We keep hearing the same thing from shops that make car mats, awnings and packaging: they cut PVC mesh, carpet, coated cloth and foam board by hand and can't find the people. I want us to build an oscillating knife cutting table for them, CNC, with a flat bed. Field 1600 x 2500 mm, material up to 15 mm thick. Two tools of up to 3 kg each should stand ready, and either must reach the whole field. It must take the usual flat carbide blades, 6 x 0.63 x 50 mm. Corners have to come out clean, parts within 0.5 mm, and it should travel at 1.2 m/s or more. Limp sheet has to lie still without anything in the knife's way, also when it covers only part of the bed.

People load by hand, so put the bed between 750 and 950 mm high and let it carry 150 kg. The machine gets 4 x 2.8 m of floor; the operator's console may reach outside that. Keep it under 1.5 tonnes, and let the customer roll it into place. Supply is 380 V three-phase with neutral, 32 A, 11 kW in all, and there's no compressed air. The air is full of fibre dust. Stops to IEC 60204-1, within reach from every corner, and it must stop if an arm gets in the way of what moves.

We'd sell about 200 a year, and it should cost us no more than 12,000 euros to build. We have an ordinary machine builder's shop: sheet metal, welding, sawing, milling, turning, grinding, routing, printing and powder coating, with suppliers for castings, forgings, extrusions, mouldings, springs, circuit boards and automation parts. Nothing we have can machine a piece the size of the whole table.

## Design

**Reaching 1600 x 2500 with either knife**

1. **The bed stands still and a gantry moves.** A moving bed needs at least 2.5 m of bed plus 2.5 m of travel, and the floor gives 4 m. Two fixed stations beat one socket with manual changes, because both tools stand ready. They sit 150 mm apart, so the carriage needs 1600 + 150 = 1750 mm; it gets 1770. The gantry travels 2504 mm.

**Holding limp sheet**

2. **Vacuum through felt.** Clamps would stand in the knife's way. A 4 mm felt mat lies on a deck with 2870 holes of 2 mm. At 0.3 bar a bare hole passes air at about 220 m/s, so with a flow factor of 0.6 the open deck would swallow some 4350 m³/h. The power limit allows a 7.5 kW side channel blower of 530 m³/h. I therefore split the deck into seven zones, 456 mm long, each with its own motor valve. Valves driven by air are out, as there is no supply.

3. **Extruded planks.** The blade must go through the sheet but never touch metal. Its tip swings between 0.8 and 2.3 mm below the felt's top, which leaves 1.7 mm to the deck. One milled plate is too large for us. Fourteen hollow 6063 planks, 228 x 40 mm, form the air chambers themselves; their tops are skimmed, and the bonded deck is levelled on 24 M10 jacks.

**Straight rails on a frame we cannot machine**

4. **Grouted rail beds.** The frame is welded from S235 tube, with 100 x 100 x 4 mm sills and 100 x 150 mm long beams. Having it planed outside would eat into the 12,000 euros. Instead, two 3320 mm flat bars are ground to 9.8 mm, levelled on jack screws on the finished frame, screwed down, and bedded in 2.2 mm of epoxy.

**Moving fast and stopping in time**

5. **Rack drive on both sides.** A screw of 20 mm lead would need 3600 rpm at 1.2 m/s, and one this long whips far below that. Belts are cheap but stretch over 3 m. A 30-tooth, module 1.5 pinion moves 141 mm a turn; with a 3000 rpm servo and a 5:1 gearbox that gives 1.41 m/s. Each 750 W servo gives 2.39 x 5 / 0.0225 = 531 N, or about 500 N after losses. The gearbox's 8 arcmin of play is 0.05 mm at the rack.

6. **Overrun.** About 130 kg moves (an estimate), and the motors' rotors act like some 15 kg more. Two servos at a 1500 N peak brake it at 21 m/s², so it stops in about 48 mm. From switch to buffer there are 48 mm.

7. **Beam.** An extruded 160 x 90 mm beam rests on milled columns. With a 28 kg head in the middle of 1890 mm it sags 275 x 1890³ / (48 x 69,000 x 12.5 million) = 0.045 mm. The carriage runs on two size 20 rails. Its 400 W servo gives 282 N, about 265 N after losses.

**Keeping the edge along the path**

8. **Lift and turn.** A 100 W servo with a brake drives a 12 x 5 mm ball screw: about 350 N, against some 80 N of slide, socket and 3 kg tool. The tool's push lies 98 mm ahead of the screw, and the size 12 blocks stand 46 mm apart, so each carries 350 x 98 / 46 / 2 = 373 N of its 2.84 kN. The screw's angular contact bearings are rated 2.9 kN each.
   A second 100 W servo turns the hollow socket through a 16:64 belt, with 1.2 N m at 750 rpm. The blade's edge lies 3 mm off the axis, so this resists 400 N of side force there. A slip ring lets it turn endlessly.

9. **Crank knife.** An air-driven knife has no supply here. A 24 V motor with a 0.75 mm eccentric gives a 1.5 mm stroke at 18,000 a minute, one stroke for every 4 mm of path at 1.2 m/s. Each 10 g of piston then costs 0.01 x 0.00075 x 1885² = 27 N. So the piston is a hard-anodised 7075 tube with 0.7 mm walls, in bronze bushes. A sprung acetal shoe presses the sheet down round the blade. The blade's 9.5 mm point alone would cut through about 7 mm of sheet, as 2.3 mm of it dip into the felt. For 15 mm it takes 15 + 2.3 = 17.3 mm of edge, so both flanks are sharp up to 20 mm above the tip.

**Dust, leads and people**

10. **Covers.** Pleated bellows cover the long rails and the racks; the short vertical rails stay bare. The cabinet stands behind the front door, and a filtered fan blows into it. Most skins are 1.5 mm sheet, cut and bent, since 200 a year would not pay for press tools.

11. **Leads.** Each servo has unbroken power and encoder leads from its drive. They run along a trough and through the X chain into the right foot. All but that foot's own go on to the beam's tray, and those for the head through the Y chain. Rigid 75 and 50 mm PVC pipe carries the vacuum, with a rubber sleeve at the blower.

12. **Stops.** Four corner buttons, the console's button and three light beams lie in series on a safety relay. It brakes the axes first, then removes drive power after 0.2 s.

**How the pieces are made**

- Frame: tube sawn, drilled, welded and powder coated.
- Skins, cabinet, housings, brackets: laser cut and bent.
- Planks, beam, trims: extruded; planks and beam seats skimmed on the router.
- Foot plates, columns, carriage, slides, socket blocks: milled 6061.
- Sockets, eccentrics, guide tubes: turned 42CrMo4. Knife bodies: turned and milled 7075.
- Bought: rails, racks, gearboxes, servos, screws, bearings, blower, valves, chains, bellows, castors, console joints and electrics.

**Assembly and service**

1. Weld and coat the frame; fit castors and feet.
2. Level and grout the beds; fit rails and racks.
3. Fit pipes, blower, electrical plate and X chain.
4. Lower the deck, level it, lay the felt and hang the skins.
5. Build the gantry feet and set the rack mesh from above through slotted holes.
6. Bolt on the beam; fit carriage, slides and sockets.
7. Drop in the bench-built knives; fit Y chain, covers and console; test the stops.

A knife lifts out after its plug, its three flange screws and its torque arm are undone. The air filter's element comes out through a rear hatch, and the felt peels off.

**Check against the brief**

- Field: met; both knives share 1620 x 2504 mm.
- 15 mm material: met for room, as the presser allows 20.7 mm, and for the blade's edge, of which 20 - 2.3 = 17.7 mm stand above the felt. How cleanly it cuts 15 mm foam in one pass is to be tested. A blade that is sharp only along its point needs two passes in foam over 7 mm, to be tested too.
- Blades 6 x 0.63 x 50: met at nominal size, in a pocket 6.03 mm wide; the blades' width tolerance is to be checked against its 0.03 mm of play.
- 1.2 m/s: met on both axes, 1.41 m/s by gearing.
- 0.5 mm parts, clean corners: to be tested. The blade cuts past its axis, by 1 mm in 1 mm sheet and 3 mm in thick foam, which nicks inner corners; how far short the path must stop there is to be worked out.
- 3 kg tools: met for lifting force.
- Holding: to be tested, above all with open mesh. Even one bare zone would pass about 620 m³/h, more than the blower moves. Mesh and bare felt are therefore covered with thin polyethylene film, 1.8 m wide, which the knife cuts too; that costs film and time. The first roll, not in the model yet, comes with the machine.
- 150 kg: met for strength: all on the middle of one cross member, it stresses the steel to about 40 of 235 N/mm². But that member then sags about 1.4 mm, more than the 0.8 mm of spare cut depth. Loads must be spread while cutting; the buyer is to be asked if that will do, or the members must be stiffer.
- Bed height: met, 840 mm. Floor: 3554 x 2481 mm over screw heads and junction boxes, without the console; the 4 m are to be checked again with the light beams' side arms, which may reach past the table's front end.
- Mass: estimated at 1200 kg, to be weighed. Rolling into place: met, with the feet screwed up; any three of the 500 kg castors carry 1500 kg.
- No compressed air: met. 380 V, 32 A: the blower's 16 A and the drives' 16 A fill one phase, and the current at the blower's start is to be measured. 11 kW: missed if all run at full rating, as blower, servos and knives add up to 10 kW before losses, or 11.3 kW at some 88% efficiency. The controller must cap the servos' power, and the draw is to be measured.
- IEC 60204-1: circuit laid out for a category 1 stop, to be tested. Buttons at every corner: met for reach, 60 and 80 mm in from the edges; the yellow ground that the standard asks for is still missing.
- Arm in the way: missed. The low beams lie 45 mm behind the feet's front and about 100 mm ahead of their rear, so a foot can reach an arm first, and the knives run about 160 mm ahead of the front beam, unguarded. The beams must move out on closed side arms, past the knives and the feet's ends, by more than the 48 mm of braking plus 1.4 mm for each millisecond of response. Their distance and number are to be worked out to ISO 13855, and the corner buttons and the console may have to move.
- Fibre dust: to be tested, above all on the bare vertical rails.
- 12,000 euros: not costed; suppliers' prices must be added up before release. Grouted beds, extruded planks and bent sheet serve it.

Other weak spots: no braking room is spare at full speed, still less with two 3 kg tools or the light beams' side arms, so the gantry would touch the buffers. The stops must move outward, or the speed near the ends must drop. The life of the knife's bushes and small bearings at 18,000 strokes a minute is unproven and needs a long bench run.

**Open points**

The model that follows doesn't have these changes yet:

- Light beams: they hold up its release.
- Yellow grounds for the corner buttons.
- X stops further out, unless the speed near the ends is lowered instead.
- The first roll of film.

Two trials hold up the release too: limp sheet and mesh must lie still with the film, and 15 mm foam must be cut cleanly.

design.py (build123d, millimetres) builds the pieces and their assembly, and ends with product, the parts list, where each made piece names the folder of its shop programs. Its other words: bodies: what moves as one, the first standing still; joins: how the copies of a body hold; joints: a tree, each at 0 in the pose drawn; stops: copies that meet at the end of a range; loops: pins that close a linkage; couples: gears, screws, belts and cables; springs: their two ends; cables: drawn only; order: each copy with the way it comes from, and how far; show: about six seconds of the product at work; slings: cloth or cord fast to two bodies; carries: the load of its use; yearly: how many are made in a year; spec: the ratings, loads, sizes and flows of such a product; drives: what moves each axis; tools: tool points with their payload. Part 1 of 7:

FILE: design.py
"""Oscillating knife cutting table, 1600 x 2500 field: vacuum bed, rack-driven gantry, two tangential knives."""

import math
from contextlib import contextmanager

from build123d import *


# ---------------------------------------------------------------- screws and sheet
CUT = Mode.SUBTRACT
PITCH = {3: 0.5, 4: 0.7, 5: 0.8, 6: 1, 8: 1.25, 10: 1.5, 16: 2}
CLEAR = {3: 3.4, 4: 4.5, 5: 5.5, 6: 6.6, 8: 9, 10: 11}
SINK = {3: 6.2, 4: 7.5, 5: 9.5, 8: 14}  # counterbores for ISO 4762 heads
COUNTERSINK, SUNK_KEY = {3: 6.72, 5: 11.2}, {3: 2, 5: 3}  # for ISO 10642 heads
WASHER = {5: (5.3, 10, 1), 6: (6.4, 12, 1.6)}  # ISO 7089
COVER_HOLE = 5.5  # M4 with room to line a cover up
CLINCH = 5.4  # for a self-clinching nut M4
DOWEL = 6
TIGHT_PRESS, PRESS, LIGHT_PRESS = 0.04, 0.02, 0.01  # interference of plugs and bushes, of bearings, and of small pins
SKIN, SHEET, BRACKET = 1.5, 2, 3  # steel sheet; each is bent to an inside radius of its thickness
EDGE_BREAK = 0.3  # on the cut edges that a hand meets

# ---------------------------------------------------------------- body; heights are above the floor
HALF_W, HALF_L, TABLE = 1080, 1775, 840
CORNER_R, LEDGE = 40, 13.5  # the white skins stand proud of the dark corners by the ledge
SILL_Z = 112
SKIRT = SILL_Z - SKIN
WAIST = (415, 445)  # the groove with the red line
SHOULDER = 750  # top of the side panels
SEAM_Y, SEAM = 1230, 2
PANEL_L = SEAM_Y - SEAM
PANEL_SCREWS = (-460, 0, 460)
PANEL_FLANGE, PANEL_FIX, PANEL_FOOT, PANEL_FOOT_FIX = 39, 27.5, 68, 58  # inward from the skin
CORNER_SIDE, CORNER_FRONT = HALF_L - SEAM_Y - SEAM / 2, 160  # the legs of a corner skin
CORNER_SCREWS = (235, 475)
BROW_Z, APRON_Z, KICK_Z = 700, 645, 165
UPPER_SLOPE, LOWER_SLOPE, BROW_SLOPE = (145, 485), (115, 470), (55, 137)  # where each slanted edge starts and ends
UPPER_BOSSES = {"side": [(490, 520), (330, 670)], "front": [(135, 705)]}
LOWER_BOSSES = {"side": [(490, 330), (200, 145)], "front": [(120, 138)]}
STAY_X = 75
TAB_SIDE, TAB_FRONT, TAB_Z, TAB_T = 63, 129, 741, 4  # the two white screws at each corner
END_PANEL_SCREWS, END_PANEL_FIX, END_PANEL_FOOT = (-600, -200, 200, 600), 738, 1300
RECESS = (745, 895)  # the slanted cheeks of an end panel
BAR_L, BAR_H, BAR_T, BAR_Z = 1460, 34, 15, 392
STOP_BUTTON_AT = (1020, 1695)  # more than a hand's 100 (ISO 13854) beyond the gantry's travel
DOOR_X, DOOR_TOP, LATCH_X, LATCH_Z = 742, 665, 400, 615
DOORWAY_X, DOORWAY_Z, DOOR_HOOK, DOOR_STIFFENER_Z = 690, (235, 650), 15, 535
LATCH_FLATS, LATCH_L, LATCH_CAM = 20, 18, 45
HATCH, HATCH_SCREWS, HATCH_AT = (200, 170), (224, 150), (330, 307)  # for the air filter, in the rear panel
ISOLATOR_AT, INLET_AT, DATA_AT = (-660, 480), (-660, 270), (660, 480)  # on the rear panel

# ---------------------------------------------------------------- welded frame
TUBE, TUBE_WALL, FRAME_X, FRAME_Y = 100, 4, 990, 1610
FRAME_W = 2 * FRAME_X + TUBE
SILL_TOP = SILL_Z + TUBE
BEAM_UNDER, BEAM_TOP = 638, 788
LEG_Y, TIE_Y = (-1350, 0, 1350), (-1350, -960, 0, 960, 1350)
CROSS_Y, CROSS_W, CROSS_H = (-1525, -915, -305, 305, 915, 1525), 40, 80
END_MEMBER, ANGLE = 50, 25
END_Y = FRAME_Y + END_MEMBER
CAP_Y, UNDER_FIX = FRAME_Y + BRACKET, HALF_L - END_Y + END_MEMBER / 2
CAP_SCREWS = [(x, UNDER_FIX + 15) for x in range(-800, 801, 400)]
PAD_T, FOOT_X = 12, 800
CASTOR_AT, CASTOR_HOLES, CASTOR_AXLE = (1010, 1350), (80, 60), (-30, -62.5)
CASTOR_PLATE, CASTOR_PLATE_T, CASTOR_W = (100, 82), 5, 40  # any three castors carry the machine while it is rolled
# Each ground rail bed is levelled by jack screws on the finished weldment, and grouted there, as no mill here takes the frame
BED_STOCK, BED_T, GROUT_T, BED_PITCH, BED_JACKS = 10, 9.8, 2.2, 440, (-18, 18)
RAIL_Z = BEAM_TOP + GROUT_T + BED_T

# ---------------------------------------------------------------- vacuum deck and pipes
FELT_T, DECK_X = 4, 825
PLANKS, PLANK_W, PLANK_H, PLANK_TOP, PLANK_WEB, CHAMBERS = 14, 228, 40, 4, 3, 5
DECK_Y = PLANKS * PLANK_W / 2
DECK_Z = TABLE - FELT_T - PLANK_H
CHAMBER_PITCH = (PLANK_W - PLANK_WEB) / CHAMBERS
SUCTION_D, SUCTION_PITCH, SUCTION_ROWS, PORT_D = 2, 40, 41, 25
EDGE_BAR, EDGE_LEDGE, TRIM_W, TRIM_SCREWS = 15, (87, 4), 95, (-1500, -900, -300, 300, 900, 1500)
BEARER_X, BEARER_W, BEARER_H, JACK_IN = (-700, -240, 240, 700), 20, 60, 18
ZONES, ZONE_L, BRANCH_OFF = PLANKS // 2, 2 * PLANK_W, 80
COLLECTOR = (100, 446, 50)
MAIN_D, MAIN_WALL, BRANCH_D, BRANCH_WALL, MAIN_Z = 75, 3, 50, 2.5, 305
TEE_SEAT, TEE_BRANCH_SEAT, VALVE_Z, VALVE_SEAT = 25, 47, 485, 20  # where the pipes bottom in their sockets
FEED_Y, PORT_SPAN, PORT_IN, BLOWER_X = 1220, 130, 22, -400
BLOWER_Y = FEED_Y - PORT_SPAN / 2
BLOWER_FEET = [(x, y) for x in (-40, -260) for y in (-135, 135)]
TRAY_T, MOUNT_H = 8, 20
BLOWER_Z = SILL_TOP + TRAY_T + MOUNT_H
BEND_MALE, BEND_FEMALE, SILENCER_L, EXHAUST_HOLE = 115, 95, 485, 90
EXHAUST_AT = (BLOWER_X + BEND_MALE - PORT_IN, MAIN_Z + BEND_FEMALE + BEND_MALE - PORT_IN)  # x and height in the rear panel
BOWL_AT, BOWL_D, BOWL_L, RELIEF_AT = 70, 160, 255, (90, 150)  # the air filter, from the blower's inlet
SADDLE_OFF, SADDLE_W, SADDLE_SCREWS, STRAP_SCREWS = 45, 124, (-30, 30), [(-52, -20), (52, -20)]

# ---------------------------------------------------------------- guides, racks and servos
# rail width and height, hole pitch, screw, counterbore depth; block height, gap, width, length, holes along and across, thread depth
GUIDE_20 = dict(w=20, h=17.5, pitch=60, screw=5, sink=8.5, top=30, gap=4.6, wide=44, long=77.5, holes=(36, 32), deep=6)
GUIDE_12 = dict(w=12, h=8, pitch=25, screw=3, sink=4.5, top=13, gap=3, wide=27, long=34.7, holes=(15, 20), deep=3.5)
X_RAIL_L, Y_RAIL_L, Z_RAIL_L, WAY_SCREW_L = 3300, 2400, 235, dict(X=16, Y=20, Z=10)
SPACER_T = 14
MODULE, PINION_TEETH, RACK_SIDE, RACK_FIX, RACK_PITCH = 1.5, 30, 17, 9.5, 125
PINION_R, TOOTH = MODULE * PINION_TEETH / 2, math.pi * MODULE
X_RACK_TEETH, Y_RACK_TEETH, X_RACK_Y = 566, 404, 110
# flange side and thickness, pilot, bolt circle, screw, shaft and its length, case and encoder lengths
SERVO_750 = dict(side=80, flange=10, pilot=70, circle=90, screw=6, shaft=19, out=35, case=80, cap=25)
SERVO_400 = dict(side=60, flange=8, pilot=50, circle=70, screw=5, shaft=14, out=30, case=82, cap=28)
SERVO_Z = dict(side=40, flange=5, pilot=30, circle=46, screw=4, shaft=8, out=25, case=57, cap=69)
SERVO_C = dict(side=40, flange=5, pilot=30, circle=46, screw=4, shaft=8, out=25, case=78, cap=26)
# planetary gearboxes: length, output pilot, bolt circle, screw, output shaft, the motor that they take; their sliding plate and its clamp screws
GEARBOX_X = dict(long=85, pilot=50, circle=70, screw=6, out=40, motor=SERVO_750, plate=(116, 68), clamps=(102, 44))
GEARBOX_Y = dict(long=72, pilot=38, circle=52, screw=5, out=35, motor=SERVO_400, plate=(110, 54), clamps=(96, 16))
OUTPUT_D, KEY_W, KEY_L, GEARBOX_PLATE_T, MESH_SLOT = 16, 5, 30, 8, 2
X_DOG, X_DOG_SCREWS, DOG_AT, X_OVERRUN = (20, 240, 35), (-107, 20), (215, -76), 50
Y_DOG, Y_DOG_SCREWS, DOG_Z, Y_OVERRUN = (20, 170, 35), (-57, 70), 68, 45
SWITCH_L, SWITCH_GAP, SWITCH_PAST, BUFFER_L = 30, 2, 2, 10
STOP_LUG, LUG_BUFFER, END_STOP, STOP_BUFFER, STOP_SCREWS, STOP_SINK = (20, 60, 16), 10, (25, 40, 25), 16, (20, 32), 19
SWITCH_LEAD_X, SWITCH_LEAD_Y = 926, FRAME_Y - 35

# ---------------------------------------------------------------- pose and ranges
GANTRY_Y, HEAD_X = -975, -65
X_RANGE, Y_REACH, Z_STROKE = (-492, 2012), 885, 148
CUT_DEPTH = 2.3  # into the felt at the bottom of the knife's stroke, so that the tip stays under the sheet at its top
Y_RANGE = (-Y_REACH - HEAD_X, Y_REACH - HEAD_X)

# ---------------------------------------------------------------- gantry foot: x outward from its rail, y from the gantry's front, z from its underside
RAIL_X = 1025
FOOT_Z = RAIL_Z + GUIDE_20["top"] + SPACER_T
FOOT_T, GUSSET_T = 20, 6
FOOT_IN, FOOT_OUT, FOOT_TIP, FOOT_STEP, FOOT_L = -95, 163, 210, (-107, 280), 483
X_BLOCKS, X_PINION = (75, 245), (-42, 325)
COLUMN_X, COLUMN_Y, COLUMN_T, COLUMN_H, COLUMN_SCREWS = (-80, 45), (35, 275), 20, 94, (60, 155, 250)
CLAMP_HOLES, CLAMP_Z, CLAMP_SCREWS = (75, 135, 180), 20, (80, 165, 210)  # for a feed clamp
LOW_BEAMS, LOW_BEAM_Z, LOW_SENSOR_L, LOW_SENSOR_OUT = (45, 380), 40, 45, 6  # light beams that see an arm on the table
SKIRT_X, SKIRT_L, SKIRT_H, SKIRT_SCREWS = (58, 68), 428, 94, (22, 200, 300, 410)
GUSSET_SCREWS = (-55, 35)
RED_H, RED_DEEP, RED_SCREWS, RED_SLOTS, BACKING_T = 80, 33, [(-50, 20), (20, 20)], (21, 54), 3
BOX_IN, BOX_H, BOX_R, BOX_SCREWS = 63, 303, 15, (95, 165)
TRUNK_HOLE, TRUNK_SLOT = (105, 226), ((72, 134), 8)  # cables to the beam
COVER_H, COVER_SIDE_SCREWS, COVER_REAR_SCREWS = 202, (330, 455), (-40, 120)
JUNCTION_AT, JUNCTION, JUNCTION_SCREWS, STRIP_SCREWS, STRIP_OFF = (326, 94), (208, 149, 45), (184, 125), 76, 60
STALK_X, STALK_SCREWS, STALK_ROOT, STALK_L, STALK_T, STALK_TILT, STALK_LEAD = 135, (312, 368), 392, 150, 6, 17, (114, 420)
WAY_FRAMES, WAY_FRAME_SCREWS, WAY_FRAME_FIX, TOW_W = (29.5, 380), (14, 38), 13, 14
DRIVER_SCREWS, DRIVER_Y, CABLE_NOTCH = (-85, -65), 378, (-87, 394)
# section and flank of the pleats; so many bays of so many folds, between frames that ride on the rail at this place and angle
WAY_BELLOWS = dict(inner=-85, outer=50, low=-91.5, top=-7, flank=16, bays=9, folds=10, rail=((0, RAIL_Z - FOOT_Z), 0))

# ---------------------------------------------------------------- beam: y from the rail seats, z from its underside
BEAM_L, BEAM_D, BEAM_H, BEAM_SET, SEAT_RISE = 2420, 90, 160, 51, 1
BEAM_WALL, BEAM_BACK, BEAM_WEB = 7, 5, 4
BEAM_Y, BEAM_Z = GANTRY_Y + BEAM_SET, FOOT_Z + FOOT_T + COLUMN_H
Y_RAILS, Y_RACK_LINE = (30, 130), 19.5
BEAM_BOLTS, BEAM_DOWEL = (29, 66), 47.5
BEAM_END_SCREWS = [(7, 30), (8, 130), (83, 151), (83, 8)]
TRAY_FIX, TRAY_PITCH, TRAY_BACK, TRAY_L = 83, 400, 260, 2160
BOX_DEEP = BEAM_SET + BEAM_D + SKIN

# ---------------------------------------------------------------- head: y rearward from the carriage plate's face, z from its lower edge
PLATE_X, PLATE_T, PLATE_H, PLATE_DROP = 140, 12, 300, 8
HEAD_Y, HEAD_Z = BEAM_Y - GUIDE_20["top"] - SPACER_T - PLATE_T, BEAM_Z - PLATE_DROP
STATIONS = (-75, 75)
SHELF_Z, SHELF_L, SHELF_SCREWS = 218, 133, (-126, -75, -18, 18, 75, 126)  # the top plate
Y_PINION = BEAM_Y + Y_RACK_LINE + PINION_R - HEAD_Y
CHEEK_SCREWS = [(6, 70), (6, 170), (70, 212), (120, 212)]
BEAM_BELLOWS = dict(inner=-146, outer=-13, low=1, top=203, flank=14, bays=7, folds=11, rail=((HEAD_Y - BEAM_Y, Y_RAILS[1] + PLATE_DROP), -90))
HOUSING_X, HOUSING_L, HOUSING_FLOOR, HOUSING_TOP = 122, 325, 260, 413
HOUSING_FEET, HOUSING_FEET_Y, LID_SCREWS = (-50, 50), (43, 122), (23, 314)
LEAD_HOLE, LEAD_SLOT, KNIFE_LEAD_HOLE, KNIFE_LEAD_CROWN = (36, 335), ((12, 32), 5), (-32, 322), 475
HEAD_BOARD, HEAD_BOARD_AT, BOARD_EDGE, BOARD_T, STANDOFF_L = (90, 70), (62, 180), 5, 1.6, 8
TOOL_INLET, SIGNAL_PLUG, KNIFE_OUTLETS = (26, 28), (39, 6), [(-38, 16), (-38, 3)]  # on the head board
SENSOR_PLUGS = [(x, -22) for x in (-25.5, -8.5, 8.5, 25.5)]
TERMINAL_AT, KNIFE_DRIVER_AT = (100, 262), [(-88, 180), (-38, 180)]

# ---------------------------------------------------------------- one station: x from its middle, y and z as the head
Z_RAILS, Z_BLOCKS = (-35, 35), (168, 214)
SCREW_Y, SCREW_D, SCREW_LEAD, SCREW_L = -16, 12, 5, 206
NUT_D, NUT_L, NUT_FLANGE, NUT_CIRCLE = 24, 30, 10, 32
SLIDE_X, SLIDE_FACE, SLIDE_Z = 50, -33, (Z_STROKE + 0.5, 232)  # it meets its stop with the blade 0.5 above the deck
HOLDER_SCREWS, HOLDER_DOWELS = [(x, z) for x in (-13, 13) for z in (167, 193)], [(-31, 191), (31, 191)]
DOWEL_SLOT = 9  # its depth
MOUNT_Z, MOUNT_SIDE, EAR_X, EAR_T, EAR_H, EAR_SCREWS = (251, 310), 42, 46, 10, 20, (-40, -30, 30, 40)
THRUST, THRUST_SCREWS, THRUST_PROUD = (10, 22, 6), (-16, 16), 0.3  # 71900 bearings; they stand proud of their seat, so that the plate clamps them
HOME_AT, Z_STOP_SCREWS = (12, 230), (-14, 14)
HOLDER_X, HOLDER_H, HOLDER_TOP, HOLDER_NOSE = 40, 70, 228, 18
BELT_PITCH, BELT_W, BELT_LAND, BELT_SPAN, PULLEY_TEETH = 3, 9, 0.38, 55.2, (16, 64)  # HTD 240-3M
C_MOTOR_Y = -59
TOOL_Y = C_MOTOR_Y - BELT_SPAN
STAND_X, STAND_H, STAND_TOP, STAND_SCREWS, BELT_WAY = 34, 29, 6, (56, 24), 44
ORIGIN_R, ORIGIN_TURN, ORIGIN_FOOT = 41.3, 30, 10

# ---------------------------------------------------------------- socket and knife: about the tool's axis, z from the socket block's top
SOCKET_BEARING, SOCKET_LIP, RETAINER_CIRCLE = (50, 65, 7), 4, 75  # 6810 bearings
WAVE_D, WAVE_T, WAVES, WAVE_H = (61, 64.6), 0.6, 6, 3  # their spring
NUT_SEAT, SOCKET_SEAT = WAVE_H - HOLDER_H, SOCKET_BEARING[1] + 0.02
SOCKET_BORE, COLLAR, COLLAR_D, TOOL_CIRCLE, SOCKET_END = 40, (14, 20), 66, 59, -80  # tool socket 40 H7
FLANGE_TOP, SHANK_END, CASE_D, CASE_TOP = 27, -82, 48.8, 82
SLEEVE_D, SLEEVE_WALL, SLEEVE_TOP, SLEEVE_FIX = 52, 1.5, 150, 32
CAP_H, AIR_Z, VENT, VENT_Z = 36, 16, (4, 22), 100
REAR_VENTS = [(x, z) for x in (-8, 0, 8) for z in (58, 118)]
BAFFLE_T, KNIFE_FAN, KNIFE_FAN_SCREWS, KNIFE_FAN_TURN, BAFFLE_R = 2, (35, 10), 29, 15, 21
SLIP_D, SLIP_H, SLIP_STEM, SLIP_LOCK, SLIP_SCREWS = 42, 13, 20, 28, (-15, 15)
STAY_AT, STAY_L = (-STAND_SCREWS[0] / 2, BELT_SPAN), SLEEVE_TOP + CAP_H + SLIP_H - STAND_H
CRANK_Z, CRANK_SLOT, CRANK_FLOOR, MOTOR_FLAT, MOTOR_SCREWS = 62, (-18, 14.5), 36, -21, (-8, 8)
KNIFE_SHAFT_L, PLUG_L, PLUG_SEAT, PLUG_PLAY = 32, 12.5, 5.5, 0.03
THROW, ROD_L, ROD_T, BIG_END, TAIL_BEARING, PLUG_D, WRIST_D = 0.75, 22, 5, (8, 16, 5), (4, 13, 5), 17, 3  # 688 and 624 bearings
WRIST_Z, HUB_D, HUB_SPAN, HUB_FLAT = CRANK_Z - THROW - ROD_L, 22, (3, 8.5), 4.7
PISTON_D, PISTON_WALL, PISTON_SPAN, SPIGOT_L, CROSS_PIN = 10, 0.7, (-146, 31), 8, 2
SPIGOT_D, CROSS_PINS = PISTON_D - 2 * PISTON_WALL - 0.1, (PISTON_SPAN[0] + SPIGOT_L / 2, PISTON_SPAN[1] - SPIGOT_L / 2)
FORK_D, FORK_FLATS, GUIDE_PLATE, GUIDE_PLATE_SCREWS = 16, 11, (26, 36, 8), (-14.5, 14.5)
HOLDER_END, BLADE, BLADE_EDGE, POCKET, BLADE_SCREWS = -158, (0.63, 6, 50), 20, (2, 6.03), (-155, -149)  # sharp so far above the tip
GUIDE_D, GUIDE_SPAN, GUIDE_BUSH, LOW_BUSH, GUIDE_LOCK = 20, (-166, -36), (10, 13, 10), -143, -60
PRESSER_D, PRESSER_SPAN, PRESSER_LIFT, PRESSER_SCREW, PRESSER_FLOOR = 30, (-194, -107), 24, -129, 3
SHOE_D, SOLE_D, SHOE_RAMP, SPRING_SEAT, KEY_HOLE = 39, 12, 15, -122, 3.5  # the shoe passes the socket
TIP_Z = CROSS_PINS[0] - CROSS_PIN / 2 - BLADE[2]  # the blade seats on the lower cross pin

# ---------------------------------------------------------------- drag chains: links in the lower run, hinge angles in the bend, links in all
LINK, LINK_W, LINK_H, LINK_SEAT, LINK_FIX, LINK_SCREWS, LINK_SWING = 50, 90, 30, 15.5, 28, (-22, 22), 38
X_CHAIN = dict(name="X", lower=22, bend=(38, 38, 38, 38, 24, 4), links=33)
Y_CHAIN = dict(name="Y", lower=10, bend=(36, 36, 36, 36, 18, 9, 5, 4), links=26)
X_CHAIN_AT, Y_CHAIN_AT = (889, 102), (-155, -715)  # the fixed pins
CHAIN_TRAY_FIX = 826

# ---------------------------------------------------------------- cabinet behind the front door: x and height of each unit's middle
PANEL_Y, PANEL_TOP = LEG_Y[0] - TUBE / 2 - SHEET, 554
LEG_SCREWS, TIE_SCREWS = (300, 520), (-300, 300)
DRIVE, DRIVES_AT = (50, 160, 150), [(x, 440) for x in range(250, 731, 80)]
SUPPLIES_AT = [(-790, 435), (-660, 435)]
CONTROLLER, CONTROLLER_AT = (170, 130, 45), (120, 440)
FILTER, FILTER_AT = (60, 160, 60), (-900, 440)
RELAY_BOARD, RELAY_BOARD_AT = (150, 100), (-65, 440)
RELAY_PLUGS = {"supply": (-14, -43), "inputs": (-45, -43), "outputs": (35, -43)}
DIN_L, DIN_AT, DIN_SCREWS = 430, (-372, 440), (-207, 207)
FAN_AT, FAN_SCREWS, OUTLET_AT, ISOLATOR_SIDE = (490, -1530), 105, (860, 440), 64  # the fan stands on the cabinet's floor
MAT_FRAME_T, MAT_SCREWS = 9, (-70, 70)  # its filter mat, under the floor
ROOF_Z, ROOF_FRONT, WING_X, WING_SCREWS = BEAM_UNDER - CROSS_H - SHEET, -FRAME_Y - 12, 752, (790, 900)
EARTH_AT, EARTH_X, EARTH_Z, LUG_END = (-585, 345), 560, 345, (0, 20, 3.2)
PANEL_STUDS = {"front": (-715, 385), "rear": (EARTH_X, 365)}
DUCT_X, DUCT_Z, DUCT_FIX, DUCT_SCREWS = 830, 215, 285, (-720, -250, 200, 780)
TROUGH_X, TROUGH_W, TROUGH_FIX = 888, 96, 25
TROUGH_SCREWS = (TROUGH_FIX - LEG_Y[-1] / 2, LEG_Y[-1] / 2 - TROUGH_FIX)

# ---------------------------------------------------------------- console
ARM_PIVOT, ARM_Z, ARM_L, ARM_TURN, ARM_TUBE, ARM_JOINT = (1150, -1130), 162, 760, 23, 60, 76
ARM_PAD, ARM_BOLTS = (140, 90), (110, 60)
ARM_SEAT, POST_SEAT, SWIVEL_H, SWIVEL_SEAT = 45, 40, 121, 71
CONSOLE_Z, CONSOLE_TURN, CONSOLE_W = 935, -65, 610
DESK_FRONT, DESK_H, DESK_BACK, CONSOLE_BACK, FACE_L, FACE_TILT = -150, 32, 30, 150, 220, 72
FACE_TOP = (DESK_BACK + FACE_L * math.cos(math.radians(FACE_TILT)), DESK_H + FACE_L * math.sin(math.radians(FACE_TILT)))
HOOD_X, HOOD_W, HOOD_L, HOOD_TILT, HOOD_TOP = -176, 240, 164, 26, 214
SCREEN, SCREEN_CUT, CLIP_X = (204, 145), (191, 132), 85  # 7 inch operator panel
MUSHROOM_AT, START_AT, BUTTON_HOLE = (15, 160), (95, 160), 22.3
CONSOLE_SCREWS, SWIVEL_CIRCLE, POST_AT, POST_HOLE, SPINE_T = (-250, 0, 250), 62, (0, 70), 30, 6


# ================================================================ features
def row(count, pitch):
    return [(k - (count - 1) / 2) * pitch for k in range(count)]


def corners(size, centre=(0, 0)):
    return [(centre[0] + u, centre[1] + v) for u in row(2, size[0]) for v in row(2, size[1])]


def polar(r, angle, centre=(0, 0)):
    return centre[0] + r * math.cos(math.radians(angle)), centre[1] + r * math.sin(math.radians(angle))


def ring(diameter, count=4, first=45, centre=(0, 0)):
    return [polar(diameter / 2, first + 360 * k / count, centre) for k in range(count)]


def rail_holes(guide, length):
    return row(int((length - 14) // guide["pitch"]) + 1, guide["pitch"])


def rack_holes(teeth):
    return row(int((teeth * TOOTH - 60) // RACK_PITCH) + 1, RACK_PITCH)


def motor_holes(servo, centre=(0, 0)):
    return ring(servo["circle"], 4 if servo["side"] > 40 else 2, 45, centre)


def across(axis, span):
    """The sketch plane of a feature that runs along an axis. Its coordinates are (y, z) for X, (x, z) for Y and (x, y) for Z."""
    return {"X": Plane.YZ, "Y": Plane.XZ, "Z": Plane.XY}[axis].offset(-max(span) if axis == "Y" else min(span))


def pull(sketch, axis, span, mode):
    extrude(sketch, amount=abs(span[1] - span[0]), dir=across(axis, span).z_dir, mode=mode)


def block(x, y, z, mode=Mode.ADD):
    with Locations((sum(x) / 2, sum(y) / 2, sum(z) / 2)):
        Box(abs(x[1] - x[0]), abs(y[1] - y[0]), abs(z[1] - z[0]), mode=mode)


def prism(points, axis, span, mode=Mode.ADD):
    """An extruded outline; a third number rounds that corner."""
    with BuildSketch(across(axis, span)) as outline:
        Polygon(*[p[:2] for p in points], align=None)
        for u, v, radius in [p for p in points if len(p) == 3]:
            fillet(outline.vertices().sort_by_distance((u, v, 0))[0], radius)
    pull(outline.sketch, axis, span, mode)


def pad(size, radius, axis, span, centres=((0, 0),), mode=Mode.ADD):
    with BuildSketch(across(axis, span)) as outline:
        with Locations(*centres):
            RectangleRounded(*size, radius) if radius else Rectangle(*size)
    pull(outline.sketch, axis, span, mode)


def boss(diameter, axis, span, centres=((0, 0),), mode=Mode.ADD):
    with BuildSketch(across(axis, span)) as outline:
        with Locations(*centres):
            Circle(diameter / 2)
    pull(outline.sketch, axis, span, mode)


def hexagon(flats, axis, span, mode=Mode.ADD):
    with BuildSketch(across(axis, span)) as outline:
        RegularPolygon(flats / 2, 6, major_radius=False)
    pull(outline.sketch, axis, span, mode)


def holes(diameter, axis, span, centres=((0, 0),)):
    boss(diameter, axis, span, centres, CUT)


def slots(width, travel, turn, axis, span, centres):
    with BuildSketch(across(axis, span)) as outline:
        with Locations(*centres):
            SlotCenterToCenter(travel, width, rotation=turn)
    pull(outline.sketch, axis, span, CUT)


def turned(profile, mode=Mode.ADD):
    """A profile of (diameter, z), revolved about z."""
    with BuildSketch(Plane.XZ) as outline:
        Polygon(*[(d / 2, z) for d, z in profile], align=None)
    revolve(outline.sketch, Axis.Z, mode=mode)


def box_tube(size, wall, axis, span, radius=None):
    radius = 2 * wall if radius is None else radius
    pad(size, radius, axis, span)
    pad((size[0] - 2 * wall, size[1] - 2 * wall), max(radius - wall, 0), axis, span, mode=CUT)


def fold(points, axis, span, thickness, radius=None):
    """Bent sheet: the points run along one face, and the metal lies to their left."""
    radius = radius or thickness
    line = [Vector(*p) for p in points]
    ways = [(b - a).normalized() for a, b in zip(line, line[1:])]
    near, far = [], []
    for point, before, after in zip(line, ways[:1] + ways, ways + ways[-1:]):
        left = Vector(-before.Y - after.Y, before.X + after.X) * (thickness / (1 + before.dot(after)))
        turn = before.cross(after).Z
        near.append((point.X, point.Y) + ((radius + thickness * (turn > 0),) if abs(turn) > 1e-6 else ()))
        far.append((point.X + left.X, point.Y + left.Y) + ((radius + thickness * (turn < 0),) if abs(turn) > 1e-6 else ()))
    prism(near + far[::-1], axis, span)


def break_edges(sheet, thickness, size):
    """Breaks the cut edges on both faces of a sheet, but for those of the small holes that screws and nuts fill."""
    def is_cut(face):
        sides = [edge.length for edge in face.edges()]
        return face.area < thickness * sum(sides) / 2 and any(abs(side - thickness) < 0.001 for side in sides)

    if size:
        rim = set(sheet.faces().filter_by(is_cut).edges())
        edges = sheet.faces().filter_by(lambda face: not is_cut(face)).edges()
        chamfer([edge for edge in edges if edge in rim and not (edge.is_closed and edge.radius < 4)], size)


def other_hand(part):
    with BuildPart() as twin:
        add(part.mirror(Plane.YZ))
    return twin.part


def chain_angles(chain, rolled=0):
    """The angle at each hinge, after so many links have left the lower run."""
    angles = [0] * (chain["lower"] - rolled) + list(chain["bend"])
    return angles + [0] * (chain["links"] - len(angles))


def chain_pins(chain):
    """Each pin's place, from the fixed end to the moving one."""
    pins = [Location()]
    for angle in chain_angles(chain):
        pins[-1] = pins[-1] * Rot(0, -angle, 0)
        pins.append(pins[-1] * Pos(LINK, 0, 0))
    return pins


X_PINS = [Pos(*X_CHAIN_AT, BEAM_UNDER + SHEET + LINK_SEAT) * Rot(0, 0, -90) * pin for pin in chain_pins(X_CHAIN)]
Y_PINS = [Pos(*Y_CHAIN_AT, BEAM_Z + BEAM_H - SEAT_RISE + SHEET + LINK_SEAT) * Rot(0, 0, 180) * pin for pin in chain_pins(Y_CHAIN)]
X_TOW = X_PINS[-1].position + (-RAIL_X, LINK_FIX - GANTRY_Y, LINK_SEAT - FOOT_Z)  # the moving end's seat on the right foot
Y_TOW = Y_PINS[-1].position + (LINK_FIX - HEAD_X, -HEAD_Y, -LINK_SEAT - HEAD_Z)  # and in the head
X_RACK_LINE = RAIL_X + X_PINION[0] - PINION_R
X_DOG_END, Y_DOG_END, X_DOG_Z = GANTRY_Y + X_RANGE[1] + DOG_AT[0] + X_DOG[1] / 2, Y_REACH + Y_DOG[1] / 2, FOOT_Z + DOG_AT[1]
X_SWITCH, Y_SWITCH = X_DOG_END + SWITCH_PAST, Y_DOG_END + SWITCH_PAST
X_STOP, Y_STOP = X_DOG_END + X_OVERRUN + BUFFER_L, Y_DOG_END + Y_OVERRUN + BUFFER_L
X_SWITCH_OUT = RAIL_X + SKIRT_X[0] - X_DOG[2] - SWITCH_GAP - FRAME_W / 2  # how far each switch stands out of its wall
Y_SWITCH_OUT = GUIDE_20["top"] + SPACER_T + SEAT_RISE - Y_DOG[2] - SWITCH_GAP


# ================================================================ welded frame
BED_FIX = [(0, y) for y in row(8, BED_PITCH)]  # sunk heads can't shift, so beds and long beams are drilled from one and the same jig
BED_LEVEL = [(x, y) for _, y in BED_FIX for x in BED_JACKS]


def make_long_beam():
    level = X_DOG_Z - (BEAM_UNDER + BEAM_TOP) / 2
    with BuildPart() as beam:
        box_tube((TUBE, BEAM_TOP - BEAM_UNDER), TUBE_WALL, "Y", (-FRAME_Y, FRAME_Y))
        holes(8, "X", (0, TUBE), [(y, level) for y in (-X_SWITCH, X_SWITCH)])  # M8 x 1
        holes(10, "X", (-TUBE, 0), [(y, level) for y in (-SWITCH_LEAD_Y, SWITCH_LEAD_Y)])
        holes(5, "Z", (0, TUBE), BED_FIX)
    return beam.part


def make_stop_lug():
    with BuildPart() as lug:
        block(row(2, STOP_LUG[0]), (0, STOP_LUG[1]), (0, STOP_LUG[2]))
        holes(4, "Y", (0, 12), [(0, LUG_BUFFER)])
    return lug.part


def make_sill():
    with BuildPart() as sill:
        box_tube((TUBE, TUBE), TUBE_WALL, "Y", (-FRAME_Y, FRAME_Y))
        chamfer(sill.faces().filter_by(Axis.Y).edges(), EDGE_BREAK)
        holes(25, "X", (-TUBE, TUBE), [(ARM_PIVOT[1], 0)])  # the console's cable, and a vent
        under = [(HALF_W - PANEL_FOOT_FIX - FRAME_X, y + s) for y in row(2, SEAM_Y) for s in PANEL_SCREWS]
        holes(4, "Z", (-TUBE, 0), under)
    return sill.part


def make_leg():
    with BuildPart() as leg:
        box_tube((TUBE, TUBE), TUBE_WALL, "Z", (0, BEAM_UNDER - SILL_TOP))
        holes(4, "Y", (-TUBE, 0), [(0, z - SILL_TOP) for z in LEG_SCREWS])
    return leg.part


def make_tie():
    with BuildPart() as tie:
        box_tube((TUBE, TUBE), TUBE_WALL, "X", row(2, 2 * FRAME_X - TUBE))
        holes(20, "Z", (-TUBE, 0), [(x, 0) for x in (-FOOT_X, FOOT_X)])  # room for the feet's studs
        holes(4, "Z", (0, TUBE), [(x, 0) for x in (*SADDLE_SCREWS, *TIE_SCREWS)] + corners((2 * TROUGH_X, 2 * TROUGH_FIX)))
    return tie.part


def make_cross_member():
    with BuildPart() as member:
        box_tube((CROSS_W, CROSS_H), TUBE_WALL, "X", row(2, FRAME_W))
        holes(12.5, "Z", (-CROSS_H, CROSS_H), [(x, 0) for x in BEARER_X])  # the deck's jacks
        holes(4, "Z", (0, CROSS_H), [(CHAIN_TRAY_FIX, 0)])
    return member.part


def make_end_member():
    with BuildPart() as member:
        box_tube((END_MEMBER, TUBE), TUBE_WALL, "X", row(2, FRAME_W))
        chamfer(member.faces().filter_by(Axis.X).edges(), EDGE_BREAK)
        holes(4, "Y", (-END_MEMBER, 0), [(x, 0) for x in END_PANEL_SCREWS] + [(side * x, 0) for side in (-1, 1) for x in WING_SCREWS])
        holes(4, "Z", (-TUBE, 0), [(x, 0) for x in (*row(2, 2 * (HALF_W - STAY_X)), *END_PANEL_SCREWS)])
    return member.part


def make_side_rail():
    along = [y + s for y in row(2, SEAM_Y) for s in PANEL_SCREWS] + [side * (HALF_L - v) for side in (-1, 1) for v in CORNER_SCREWS]
    with BuildPart() as rail:
        prism([(0, 0), (ANGLE, 0), (ANGLE, TUBE_WALL), (TUBE_WALL, TUBE_WALL), (TUBE_WALL, ANGLE), (0, ANGLE)], "Y", (-FRAME_Y, FRAME_Y))
        holes(4, "Z", (0, TUBE_WALL), [(HALF_W - PANEL_FIX - FRAME_W / 2, y) for y in along])
    return rail.part


def make_cap_bearer():  # carries the cap's inner edge from end to end
    high = TABLE - SHEET - BEAM_TOP
    with BuildPart() as bearer:
        box_tube((END_MEMBER, high), 2, "X", row(2, 2 * (DECK_X + TRIM_W)))
        holes(3, "Z", (0, high), [(x, y - UNDER_FIX) for x, y in CAP_SCREWS])
    return bearer.part


def make_corner_stay():  # holds a corner's lower edge to the end member
    wall = LEDGE + SKIN
    with BuildPart() as stay:
        fold([(wall, SILL_Z + 30), (wall, SKIRT), (UNDER_FIX + 12, SKIRT)], "X", row(2, 40), SKIN)
        holes(COVER_HOLE, "Z", (SKIRT, SILL_Z), [(0, UNDER_FIX)])
    return stay.part


def rail_bed(side):
    with BuildPart() as bed:
        block(row(2, TUBE), (-END_Y, END_Y), (0, BED_T))
        with Locations(*[(x, y, BED_T) for x, y in BED_FIX]):
            CounterSinkHole(CLEAR[5] / 2, COUNTERSINK[5] / 2, BED_T, 90)
        holes(6, "Z", (0, BED_T), BED_LEVEL)
        holes(5, "Z", (0, BED_T), [(side * (RAIL_X - FRAME_X), y) for y in rail_holes(GUIDE_20, X_RAIL_L)])
        holes(5, "Z", (0, BED_T), [(side * (X_RACK_LINE - RACK_FIX - FRAME_X), X_RACK_Y + y) for y in rack_holes(X_RACK_TEETH)])
        for end in (-1, 1):
            holes(4, "Y", (end * END_Y, end * (END_Y - 11)), [(x, BED_T / 2) for x in row(2, 60)])
    return bed.part


def make_right_rail_bed():
    return rail_bed(1)


def make_left_rail_bed():
    return rail_bed(-1)


def make_grout():
    with BuildPart() as grout:
        block(row(2, TUBE - 4 * TUBE_WALL), (-FRAME_Y, FRAME_Y), (0, GROUT_T))
        holes(CLEAR[5], "Z", (0, GROUT_T), BED_FIX)
        holes(CLEAR[6], "Z", (0, GROUT_T), BED_LEVEL)
    return grout.part


def make_castor_pad():
    with BuildPart() as plate:
        pad((100, 84), 6, "Z", (0, PAD_T))
        holes(8, "Z", (0, PAD_T), corners(CASTOR_HOLES))
    return plate.part


def make_foot_pad():
    with BuildPart() as plate:
        pad((76, 76), 6, "Z", (0, PAD_T))
        holes(16, "Z", (0, PAD_T))
    return plate.part


def make_arm_pad():
    thick = HALF_W - SKIN - FRAME_W / 2
    with BuildPart() as plate:
        pad(ARM_PAD, 6, "Z", (-thick, 0))
        holes(25, "Z", (-thick, 0))
        holes(8, "Z", (-18, 0), corners(ARM_BOLTS))
    return plate.part


# ================================================================ skins: x inward from the left side, y along it
def make_upper_side_panel(edge_break=EDGE_BREAK):
    with BuildPart() as panel:
        hook = [(0, WAIST[1]), (LEDGE, WAIST[1]), (LEDGE, WAIST[1] - 13)]  # hangs behind the red strip
        fold([(PANEL_FLANGE, SHOULDER), (0, SHOULDER), *hook], "Y", row(2, PANEL_L), SKIN)
        holes(COVER_HOLE, "Z", (SHOULDER - SKIN, SHOULDER), [(PANEL_FIX, y) for y in PANEL_SCREWS])
        break_edges(panel, SKIN, edge_break)
    return panel.part


def make_lower_side_panel(edge_break=EDGE_BREAK):
    with BuildPart() as panel:
        fold([(PANEL_FLANGE, WAIST[0]), (0, WAIST[0]), (0, SKIRT), (PANEL_FOOT, SKIRT)], "Y", row(2, PANEL_L), SKIN)
        holes(COVER_HOLE, "Z", (WAIST[0] - SKIN, WAIST[0]), [(PANEL_FIX, y) for y in PANEL_SCREWS])
        holes(COVER_HOLE, "Z", (SKIRT, SILL_Z), [(PANEL_FOOT_FIX, y) for y in PANEL_SCREWS])
        break_edges(panel, SKIN, edge_break)
    return panel.part


def make_console_side_panel(edge_break=EDGE_BREAK):
    centre = (-ARM_PIVOT[1] - SEAM_Y / 2, ARM_Z)
    with BuildPart() as panel:
        add(make_lower_side_panel(edge_break=0))
        holes(32, "X", (0, SKIN), [centre])
        holes(CLEAR[10], "X", (0, SKIN), corners(ARM_BOLTS, centre))
        break_edges(panel, SKIN, edge_break)
    return panel.part


def make_side_strip():
    face = LEDGE - SKIN - 0.3
    with BuildPart() as strip:
        fold([(face, WAIST[1] - 0.5), (face, WAIST[0]), (PANEL_FLANGE, WAIST[0])], "Y", row(2, 2 * SEAM_Y + 56), SKIN)
        holes(COVER_HOLE, "Z", WAIST, [(PANEL_FIX, y + s) for y in row(2, SEAM_Y) for s in PANEL_SCREWS])
    return strip.part


# the corners: x along the end and y along the side, both from the body's corner
def make_left_upper_corner(edge_break=EDGE_BREAK):
    flange_from = HALF_L - FRAME_Y
    with BuildPart() as skin:
        fold([(0, CORNER_SIDE), (0, 0), (CORNER_FRONT, 0)], "Z", (WAIST[1], SHOULDER), SKIN, CORNER_R - SKIN)
        side = [(-1, BROW_Z), (UPPER_SLOPE[0], BROW_Z, CORNER_R), (UPPER_SLOPE[1], WAIST[1], CORNER_R), (CORNER_SIDE, WAIST[1]), (CORNER_SIDE, 0), (-1, 0)]
        prism(side, "X", (-1, BROW_SLOPE[0]), CUT)
        front = [(BROW_SLOPE[0], BROW_Z), (BROW_SLOPE[1], APRON_Z), (CORNER_FRONT, APRON_Z), (CORNER_FRONT, 0), (BROW_SLOPE[0], 0)]
        prism(front, "Y", (0, SKIN), CUT)
        block((0, SKIN), (flange_from - 2, CORNER_SIDE), (SHOULDER - 4, SHOULDER), CUT)  # bend relief
        fold([(PANEL_FLANGE, SHOULDER), (0, SHOULDER), (0, BROW_Z + 10)], "Y", (flange_from, CORNER_SIDE), SKIN)
        holes(COVER_HOLE, "Z", (SHOULDER - SKIN, SHOULDER), [(PANEL_FIX, y) for y in CORNER_SCREWS])
        holes(COVER_HOLE, "X", (0, SKIN), [(TAB_SIDE, TAB_Z)])
        holes(COVER_HOLE, "Y", (0, SKIN), [(TAB_FRONT, TAB_Z)])
        break_edges(skin, SKIN, edge_break)
    return skin.part


def make_right_upper_corner(edge_break=EDGE_BREAK):
    return other_hand(make_left_upper_corner(edge_break))


def make_left_lower_corner(edge_break=EDGE_BREAK):
    with BuildPart() as skin:
        fold([(0, CORNER_SIDE), (0, 0), (CORNER_FRONT, 0)], "Z", (SKIRT, WAIST[0]), SKIN, CORNER_R - SKIN)
        side = [(-1, KICK_Z), (LOWER_SLOPE[0], KICK_Z, CORNER_R), (LOWER_SLOPE[1], WAIST[0], CORNER_R + SKIN), (CORNER_SIDE, WAIST[0]), (CORNER_SIDE, TABLE), (-1, TABLE)]
        prism(side, "X", (-1, CORNER_FRONT), CUT)
        break_edges(skin, SKIN, edge_break)
    return skin.part


def make_right_lower_corner(edge_break=EDGE_BREAK):
    return other_hand(make_left_lower_corner(edge_break))


def make_left_ledge():
    inner = LEDGE - 0.3
    with BuildPart() as ledge:
        fold([(CORNER_SIDE, WAIST[0]), (LOWER_SLOPE[1], WAIST[0]), (LOWER_SLOPE[0], KICK_Z), (0, KICK_Z)], "X", (0, CORNER_FRONT), SKIN, CORNER_R)
        plan = [(SKIN, CORNER_SIDE), (SKIN, SKIN, CORNER_R - SKIN), (CORNER_FRONT, SKIN), (CORNER_FRONT, inner), (inner, inner, CORNER_R - inner), (inner, CORNER_SIDE)]
        prism(plan, "Z", (0, TABLE), Mode.INTERSECT)
    return ledge.part


def make_right_ledge():
    return other_hand(make_left_ledge())


def make_left_corner_cover(edge_break=EDGE_BREAK):
    wall = (LEDGE, LEDGE + SKIN)
    with BuildPart() as cover:
        fold([(LEDGE, CORNER_SIDE - 29), (LEDGE, LEDGE), (CORNER_FRONT, LEDGE)], "Z", (SILL_Z, BROW_Z + 25), SKIN, CORNER_R - LEDGE - SKIN)
        holes(COVER_HOLE, "X", wall, UPPER_BOSSES["side"] + LOWER_BOSSES["side"])
        holes(COVER_HOLE, "Y", wall, UPPER_BOSSES["front"] + LOWER_BOSSES["front"])
        break_edges(cover, SKIN, edge_break)
    return cover.part


def make_right_corner_cover(edge_break=EDGE_BREAK):
    return other_hand(make_left_corner_cover(edge_break))


# the ends: y inward from the body's end
def end_panel():
    edge, deep = HALF_W - CORNER_FRONT - SEAM, HALF_L - END_Y - SKIN
    plan = [(-edge, LEDGE), (-RECESS[1], LEDGE), (-RECESS[0], deep), (RECESS[0], deep), (RECESS[1], LEDGE), (edge, LEDGE)]
    with BuildPart() as panel:
        fold(plan, "Z", (SKIRT, END_PANEL_FIX + 20), SKIN)
        holes(COVER_HOLE, "Y", (deep, deep + SKIN), [(x, END_PANEL_FIX) for x in END_PANEL_SCREWS])
        block(row(2, END_PANEL_FOOT + 4), (deep, deep + SKIN), (SKIRT, SKIRT + 4), CUT)  # bend reliefs
        fold([(deep, SILL_TOP), (deep, SKIRT), (UNDER_FIX + 12, SKIRT)], "X", row(2, END_PANEL_FOOT), SKIN)
        holes(COVER_HOLE, "Z", (SKIRT, SILL_Z), [(x, UNDER_FIX) for x in END_PANEL_SCREWS])
    return panel.part


def make_front_panel(edge_break=EDGE_BREAK):
    with BuildPart() as panel:
        add(end_panel())
        pad((2 * DOORWAY_X, DOORWAY_Z[1] - DOORWAY_Z[0]), 5, "Y", (0, HALF_L - END_Y), [(0, sum(DOORWAY_Z) / 2)], CUT)
        break_edges(panel, SKIN, edge_break)
    return panel.part


def make_cabinet_door(edge_break=EDGE_BREAK):  # y from its face
    latches = [(x, LATCH_Z) for x in (-LATCH_X, LATCH_X)]
    with BuildPart() as door:
        pad((2 * DOOR_X, DOOR_TOP - SKIRT), 3, "Y", (0, SKIN), [(0, (DOOR_TOP + SKIRT) / 2)])
        with BuildSketch(across("Y", (0, SKIN))) as cut_outs:
            with Locations(*latches):
                Circle(BUTTON_HOLE / 2)
            with Locations((0, LATCH_Z)):
                Rectangle(2 * DOOR_X, LATCH_FLATS + 0.2, mode=Mode.INTERSECT)
        pull(cut_outs.sketch, "Y", (0, SKIN), CUT)
        break_edges(door, SKIN, edge_break)
    return door.part


def make_door_rail(edge_break=EDGE_BREAK):  # one hooks the door over the doorway's lower edge, and one stiffens its top
    with BuildPart() as rail:
        fold([(0, 30), (0, SKIN), (DOOR_HOOK, SKIN - DOOR_HOOK)], "X", row(2, 2 * DOORWAY_X - 12), SKIN)
        break_edges(rail, SKIN, edge_break)
    return rail.part


def make_rear_panel(edge_break=EDGE_BREAK):
    wall = (0, HALF_L - END_Y)
    with BuildPart() as panel:
        add(end_panel())
        slots(8, 110, 0, "Y", wall, [(x - 200, 400 + z) for x in row(4, 150) for z in row(12, 22)])  # for the cooling air of the blower's motor
        holes(EXHAUST_HOLE, "Y", wall, [(-EXHAUST_AT[0], EXHAUST_AT[1])])
        pad(HATCH, 10, "Y", wall, [HATCH_AT], CUT)
        holes(CLINCH, "Y", wall, corners(HATCH_SCREWS, HATCH_AT))
        holes(BUTTON_HOLE, "Y", wall, [(-x, z) for x, z in (ISOLATOR_AT, DATA_AT)])
        holes(25.5, "Y", wall, [(-INLET_AT[0], INLET_AT[1])])
        break_edges(panel, SKIN, edge_break)
    return panel.part


def make_filter_hatch(edge_break=EDGE_BREAK):
    with BuildPart() as hatch:
        pad((HATCH_SCREWS[0] + 22, HATCH[1] + 22), 6, "Z", (0, SKIN))
        holes(COVER_HOLE, "Z", (0, SKIN), corners(HATCH_SCREWS))
        break_edges(hatch, SKIN, edge_break)
    return hatch.part


def make_front_bar():
    half = BAR_L / 2
    with BuildPart() as bar:
        prism([(-half, 0), (-half, -16), (60 - half, -BAR_H), (half - 60, -BAR_H), (half, -16), (half, 0)], "Z", (0, BAR_T))
    return bar.part


def cap_blank():
    side, middle, trim = HALF_L - CAP_Y, HALF_L - DECK_Y - 0.5, DECK_X + TRIM_W
    with BuildPart() as top:
        plan = [(-HALF_W, 0, CORNER_R), (HALF_W, 0, CORNER_R), (HALF_W, side), (trim, side), (trim, middle), (-trim, middle), (-trim, side), (-HALF_W, side)]
        prism(plan, "Z", (TABLE - SHEET, TABLE))
        holes(BUTTON_HOLE, "Z", (TABLE - SHEET, TABLE), [(x, HALF_L - STOP_BUTTON_AT[1]) for x in row(2, 2 * STOP_BUTTON_AT[0])])
    return top.part


def make_cap_top():
    with BuildPart() as top:
        add(cap_blank())
        with Locations(*[(x, y, TABLE) for x, y in CAP_SCREWS]):
            CounterSinkHole(CLEAR[3] / 2, COUNTERSINK[3] / 2, SHEET, 90)
        break_edges(top, SHEET, EDGE_BREAK)
    return top.part


def make_cap_apron(edge_break=EDGE_BREAK):
    side = HALF_L - CAP_Y
    with BuildPart() as apron:
        fold([(-HALF_W, side), (-HALF_W, 0), (HALF_W, 0), (HALF_W, side)], "Z", (SHOULDER + 1, TABLE - SHEET), SKIN, CORNER_R - SKIN)
        block(row(2, 2 * (HALF_W - CORNER_FRONT) - SEAM), (0, SKIN), (APRON_Z, SHOULDER + 1))
        break_edges(apron, SKIN, edge_break)
    return apron.part


def make_cap_tab():
    with BuildPart() as tab:
        pad((30, 40), 3, "Z", (-TAB_T, 0), [(0, 11)])
        holes(4, "Z", (-TAB_T, 0))
    return tab.part

def make_way_end_plate():  # x from the rail, z from the gantry foot's underside
    b, sill = WAY_BELLOWS, BEAM_TOP + 0.5 - FOOT_Z
    leg = b["outer"] - TOW_W
    with BuildPart() as plate:
        outline = [(b["inner"], b["top"]), (b["inner"], sill), (leg, sill), (leg, b["low"] - 1), (b["outer"] + 1, b["low"] - 1), (b["outer"] + 1, b["top"])]
        prism(outline, "Y", row(2, BRACKET))
        holes(CLEAR[4], "Y", row(2, BRACKET), [(FRAME_X - RAIL_X + x, RAIL_Z - BED_T / 2 - FOOT_Z) for x in row(2, 60)])
    return plate.part


# ================================================================ vacuum deck
def make_plank_profile(stock=0):
    """The plank as extruded, with so much stock on its top."""
    clear = PLANK_H - PLANK_TOP - PLANK_WEB
    with BuildPart() as plank:
        block((-DECK_X, DECK_X), row(2, PLANK_W), (0, PLANK_H + stock))
        pad((CHAMBER_PITCH - PLANK_WEB, clear), 1, "X", (-DECK_X, DECK_X), [(y, PLANK_WEB + clear / 2) for y in row(CHAMBERS, CHAMBER_PITCH)], CUT)
    return plank.part


def make_deck_plank():
    chambers = row(CHAMBERS, CHAMBER_PITCH)
    with BuildPart() as plank:
        add(make_plank_profile())
        holes(PORT_D, "Z", (0, PLANK_WEB), [(0, y) for y in chambers])
        holes(SUCTION_D, "Z", (PLANK_H - PLANK_TOP, PLANK_H), [(x, y) for x in row(SUCTION_ROWS, SUCTION_PITCH) for y in chambers])
    return plank.part


def make_edge_bar():  # closes the planks' ends, and its ledge carries the trim
    half, under = EDGE_BAR / 2, PLANK_H - EDGE_LEDGE[1]
    tip = EDGE_LEDGE[0] - half
    with BuildPart() as bar:
        prism([(-half, 0), (half, 0), (half, under, 3), (tip, under), (tip, PLANK_H), (-half, PLANK_H)], "Y", (-DECK_Y, DECK_Y))
        holes(5, "Z", (PLANK_H - 12, PLANK_H), [(0, y) for y in TRIM_SCREWS])
    return bar.part


def make_deck_bearer():
    with BuildPart() as bearer:
        block(row(2, BEARER_W), (-DECK_Y, DECK_Y), (0, BEARER_H))
        holes(10, "Z", (0, JACK_IN + 6), [(0, y) for y in CROSS_Y])
    return bearer.part


def make_edge_trim():
    section = [(0, 0), (TRIM_W, 0), (TRIM_W, FELT_T), (62, FELT_T), (60, 2), (36, 2), (34, FELT_T), (0, FELT_T)]
    with BuildPart() as trim:
        prism(section, "Y", (-DECK_Y, DECK_Y))
        chamfer(trim.faces().filter_by(Axis.Y).edges(), EDGE_BREAK)
        holes(7, "Z", (0, FELT_T), [(EDGE_BAR / 2, y) for y in TRIM_SCREWS])  # wide for M5, as the row is 3 m long
    return trim.part


def make_felt_mat():
    with BuildPart() as mat:
        block((-DECK_X, DECK_X), (-DECK_Y, DECK_Y), (0, FELT_T))
    return mat.part


def make_collector():  # one under each zone of two planks
    wide, long, high = COLLECTOR
    with BuildPart() as duct:
        box_tube((wide, high), 3, "Y", row(2, long), 0)
        holes(PORT_D, "Z", (0, high), [(0, plank + y) for plank in row(2, PLANK_W) for y in row(CHAMBERS, CHAMBER_PITCH)])
        holes(BRANCH_D + 8, "Z", (-high, 0), [(0, BRANCH_OFF)])
    return duct.part


def pipe(diameter, wall, length):
    with BuildPart() as tube:
        boss(diameter, "Z", (0, length))
        holes(diameter - 2 * wall, "Z", (0, length))
    return tube.part


def make_main_pipe():
    return pipe(MAIN_D, MAIN_WALL, ZONE_L - 2 * TEE_SEAT)


def make_short_pipe():
    return pipe(MAIN_D, MAIN_WALL, ZONE_L / 2 - 2 * TEE_SEAT)


def make_lower_branch():
    return pipe(BRANCH_D, BRANCH_WALL, VALVE_Z - VALVE_SEAT - MAIN_Z - TEE_BRANCH_SEAT)


def make_upper_branch():
    return pipe(BRANCH_D, BRANCH_WALL, DECK_Z - COLLECTOR[2] + 8 - VALVE_Z - VALVE_SEAT)


def make_pipe_saddle():
    high = MAIN_Z - SILL_TOP
    with BuildPart() as saddle:
        fold([(-SADDLE_OFF, high - 5), (-SADDLE_OFF, 0), (12, 0)], "X", row(2, SADDLE_W), BRACKET)
        holes(MAIN_D + 0.4, "Y", (-SADDLE_OFF, 0), [(0, high)])
        holes(COVER_HOLE, "Z", (0, BRACKET), [(x, 0) for x in SADDLE_SCREWS])
        holes(4, "Y", (-SADDLE_OFF, 0), [(x, high + z) for x, z in STRAP_SCREWS])
    return saddle.part


def make_pipe_strap():  # holds the main down in its saddle against the pull of the vacuum; about the pipe
    with BuildPart() as strap:
        pad((SADDLE_W, 86), 8, "Y", (-BRACKET, 0), [(0, 13)])
        slots(MAIN_D + 0.4, MAIN_D, 90, "Y", (-BRACKET, 0), [(0, -MAIN_D / 2)])
        holes(COVER_HOLE, "Y", (-BRACKET, 0), STRAP_SCREWS)
    return strap.part


def make_blower_tray(edge_break=EDGE_BREAK):
    with BuildPart() as tray:
        pad((440, 470), 10, "Z", (0, TRAY_T), [(-170, 0)])
        break_edges(tray, TRAY_T, edge_break)
        holes(8, "Z", (0, TRAY_T), BLOWER_FEET)
    return tray.part


# ================================================================ wiring in the base
def ears(size, centre=(0, 0)):
    """The two screws of a unit on a mounting plate."""
    return [(centre[0], centre[1] + v) for v in row(2, size[1] + 12)]


def board_holes(size, centre=(0, 0)):
    wide, high = (side - 2 * BOARD_EDGE for side in size)
    bays = math.ceil(wide / 100)
    return [(centre[0] + x, centre[1] + y) for x in row(bays + 1, wide / bays) for y in row(2, high)]


PLATE_UNITS = [(DRIVE, at) for at in DRIVES_AT] + [(CONTROLLER, CONTROLLER_AT), (FILTER, FILTER_AT)]
UNIT_SCREWS = [p for size, at in PLATE_UNITS for p in ears(size, at)] + [(x, DUCT_FIX) for x in DUCT_SCREWS]
FAN_NUTS = corners((FAN_SCREWS, FAN_SCREWS), FAN_AT)
MAT_NUTS = [(FAN_AT[0] + x, FAN_AT[1]) for x in MAT_SCREWS]
PLATE_NUTS = UNIT_SCREWS + [(DIN_AT[0] + x, DIN_AT[1]) for x in DIN_SCREWS]
SUPPLY_SCREWS = [p for place in SUPPLIES_AT for p in corners((50, 150), place)]
PLATE_SCREWS = [(x, z) for x in (-FRAME_X, FRAME_X) for z in LEG_SCREWS]


def make_electrical_plate():
    wall, foot = (0, SHEET), LEG_Y[0] - PANEL_Y
    with BuildPart() as plate:
        block(row(2, FRAME_W - 20), wall, (LEG_SCREWS[0] - 15, PANEL_TOP - 8))
        fold([(30, PANEL_TOP), (0, PANEL_TOP), (0, SILL_TOP), (foot + 12, SILL_TOP)], "X", (-DUCT_X, DUCT_X), SHEET)
        holes(COVER_HOLE, "Y", wall, PLATE_SCREWS)
        holes(COVER_HOLE, "Z", (SILL_TOP, SILL_TOP + SHEET), [(x, foot) for x in TIE_SCREWS])
        holes(CLINCH, "Y", wall, PLATE_NUTS)
        holes(4.2, "Y", wall, board_holes(RELAY_BOARD, RELAY_BOARD_AT))
        holes(CLEAR[6], "Y", wall, [EARTH_AT])
        holes(CLEAR[4], "Y", wall, SUPPLY_SCREWS)
        slots(8, 80, 0, "Y", wall, [(OUTLET_AT[0], OUTLET_AT[1] + z) for z in row(8, 12)])  # the cabinet's air leaves here
    return plate.part
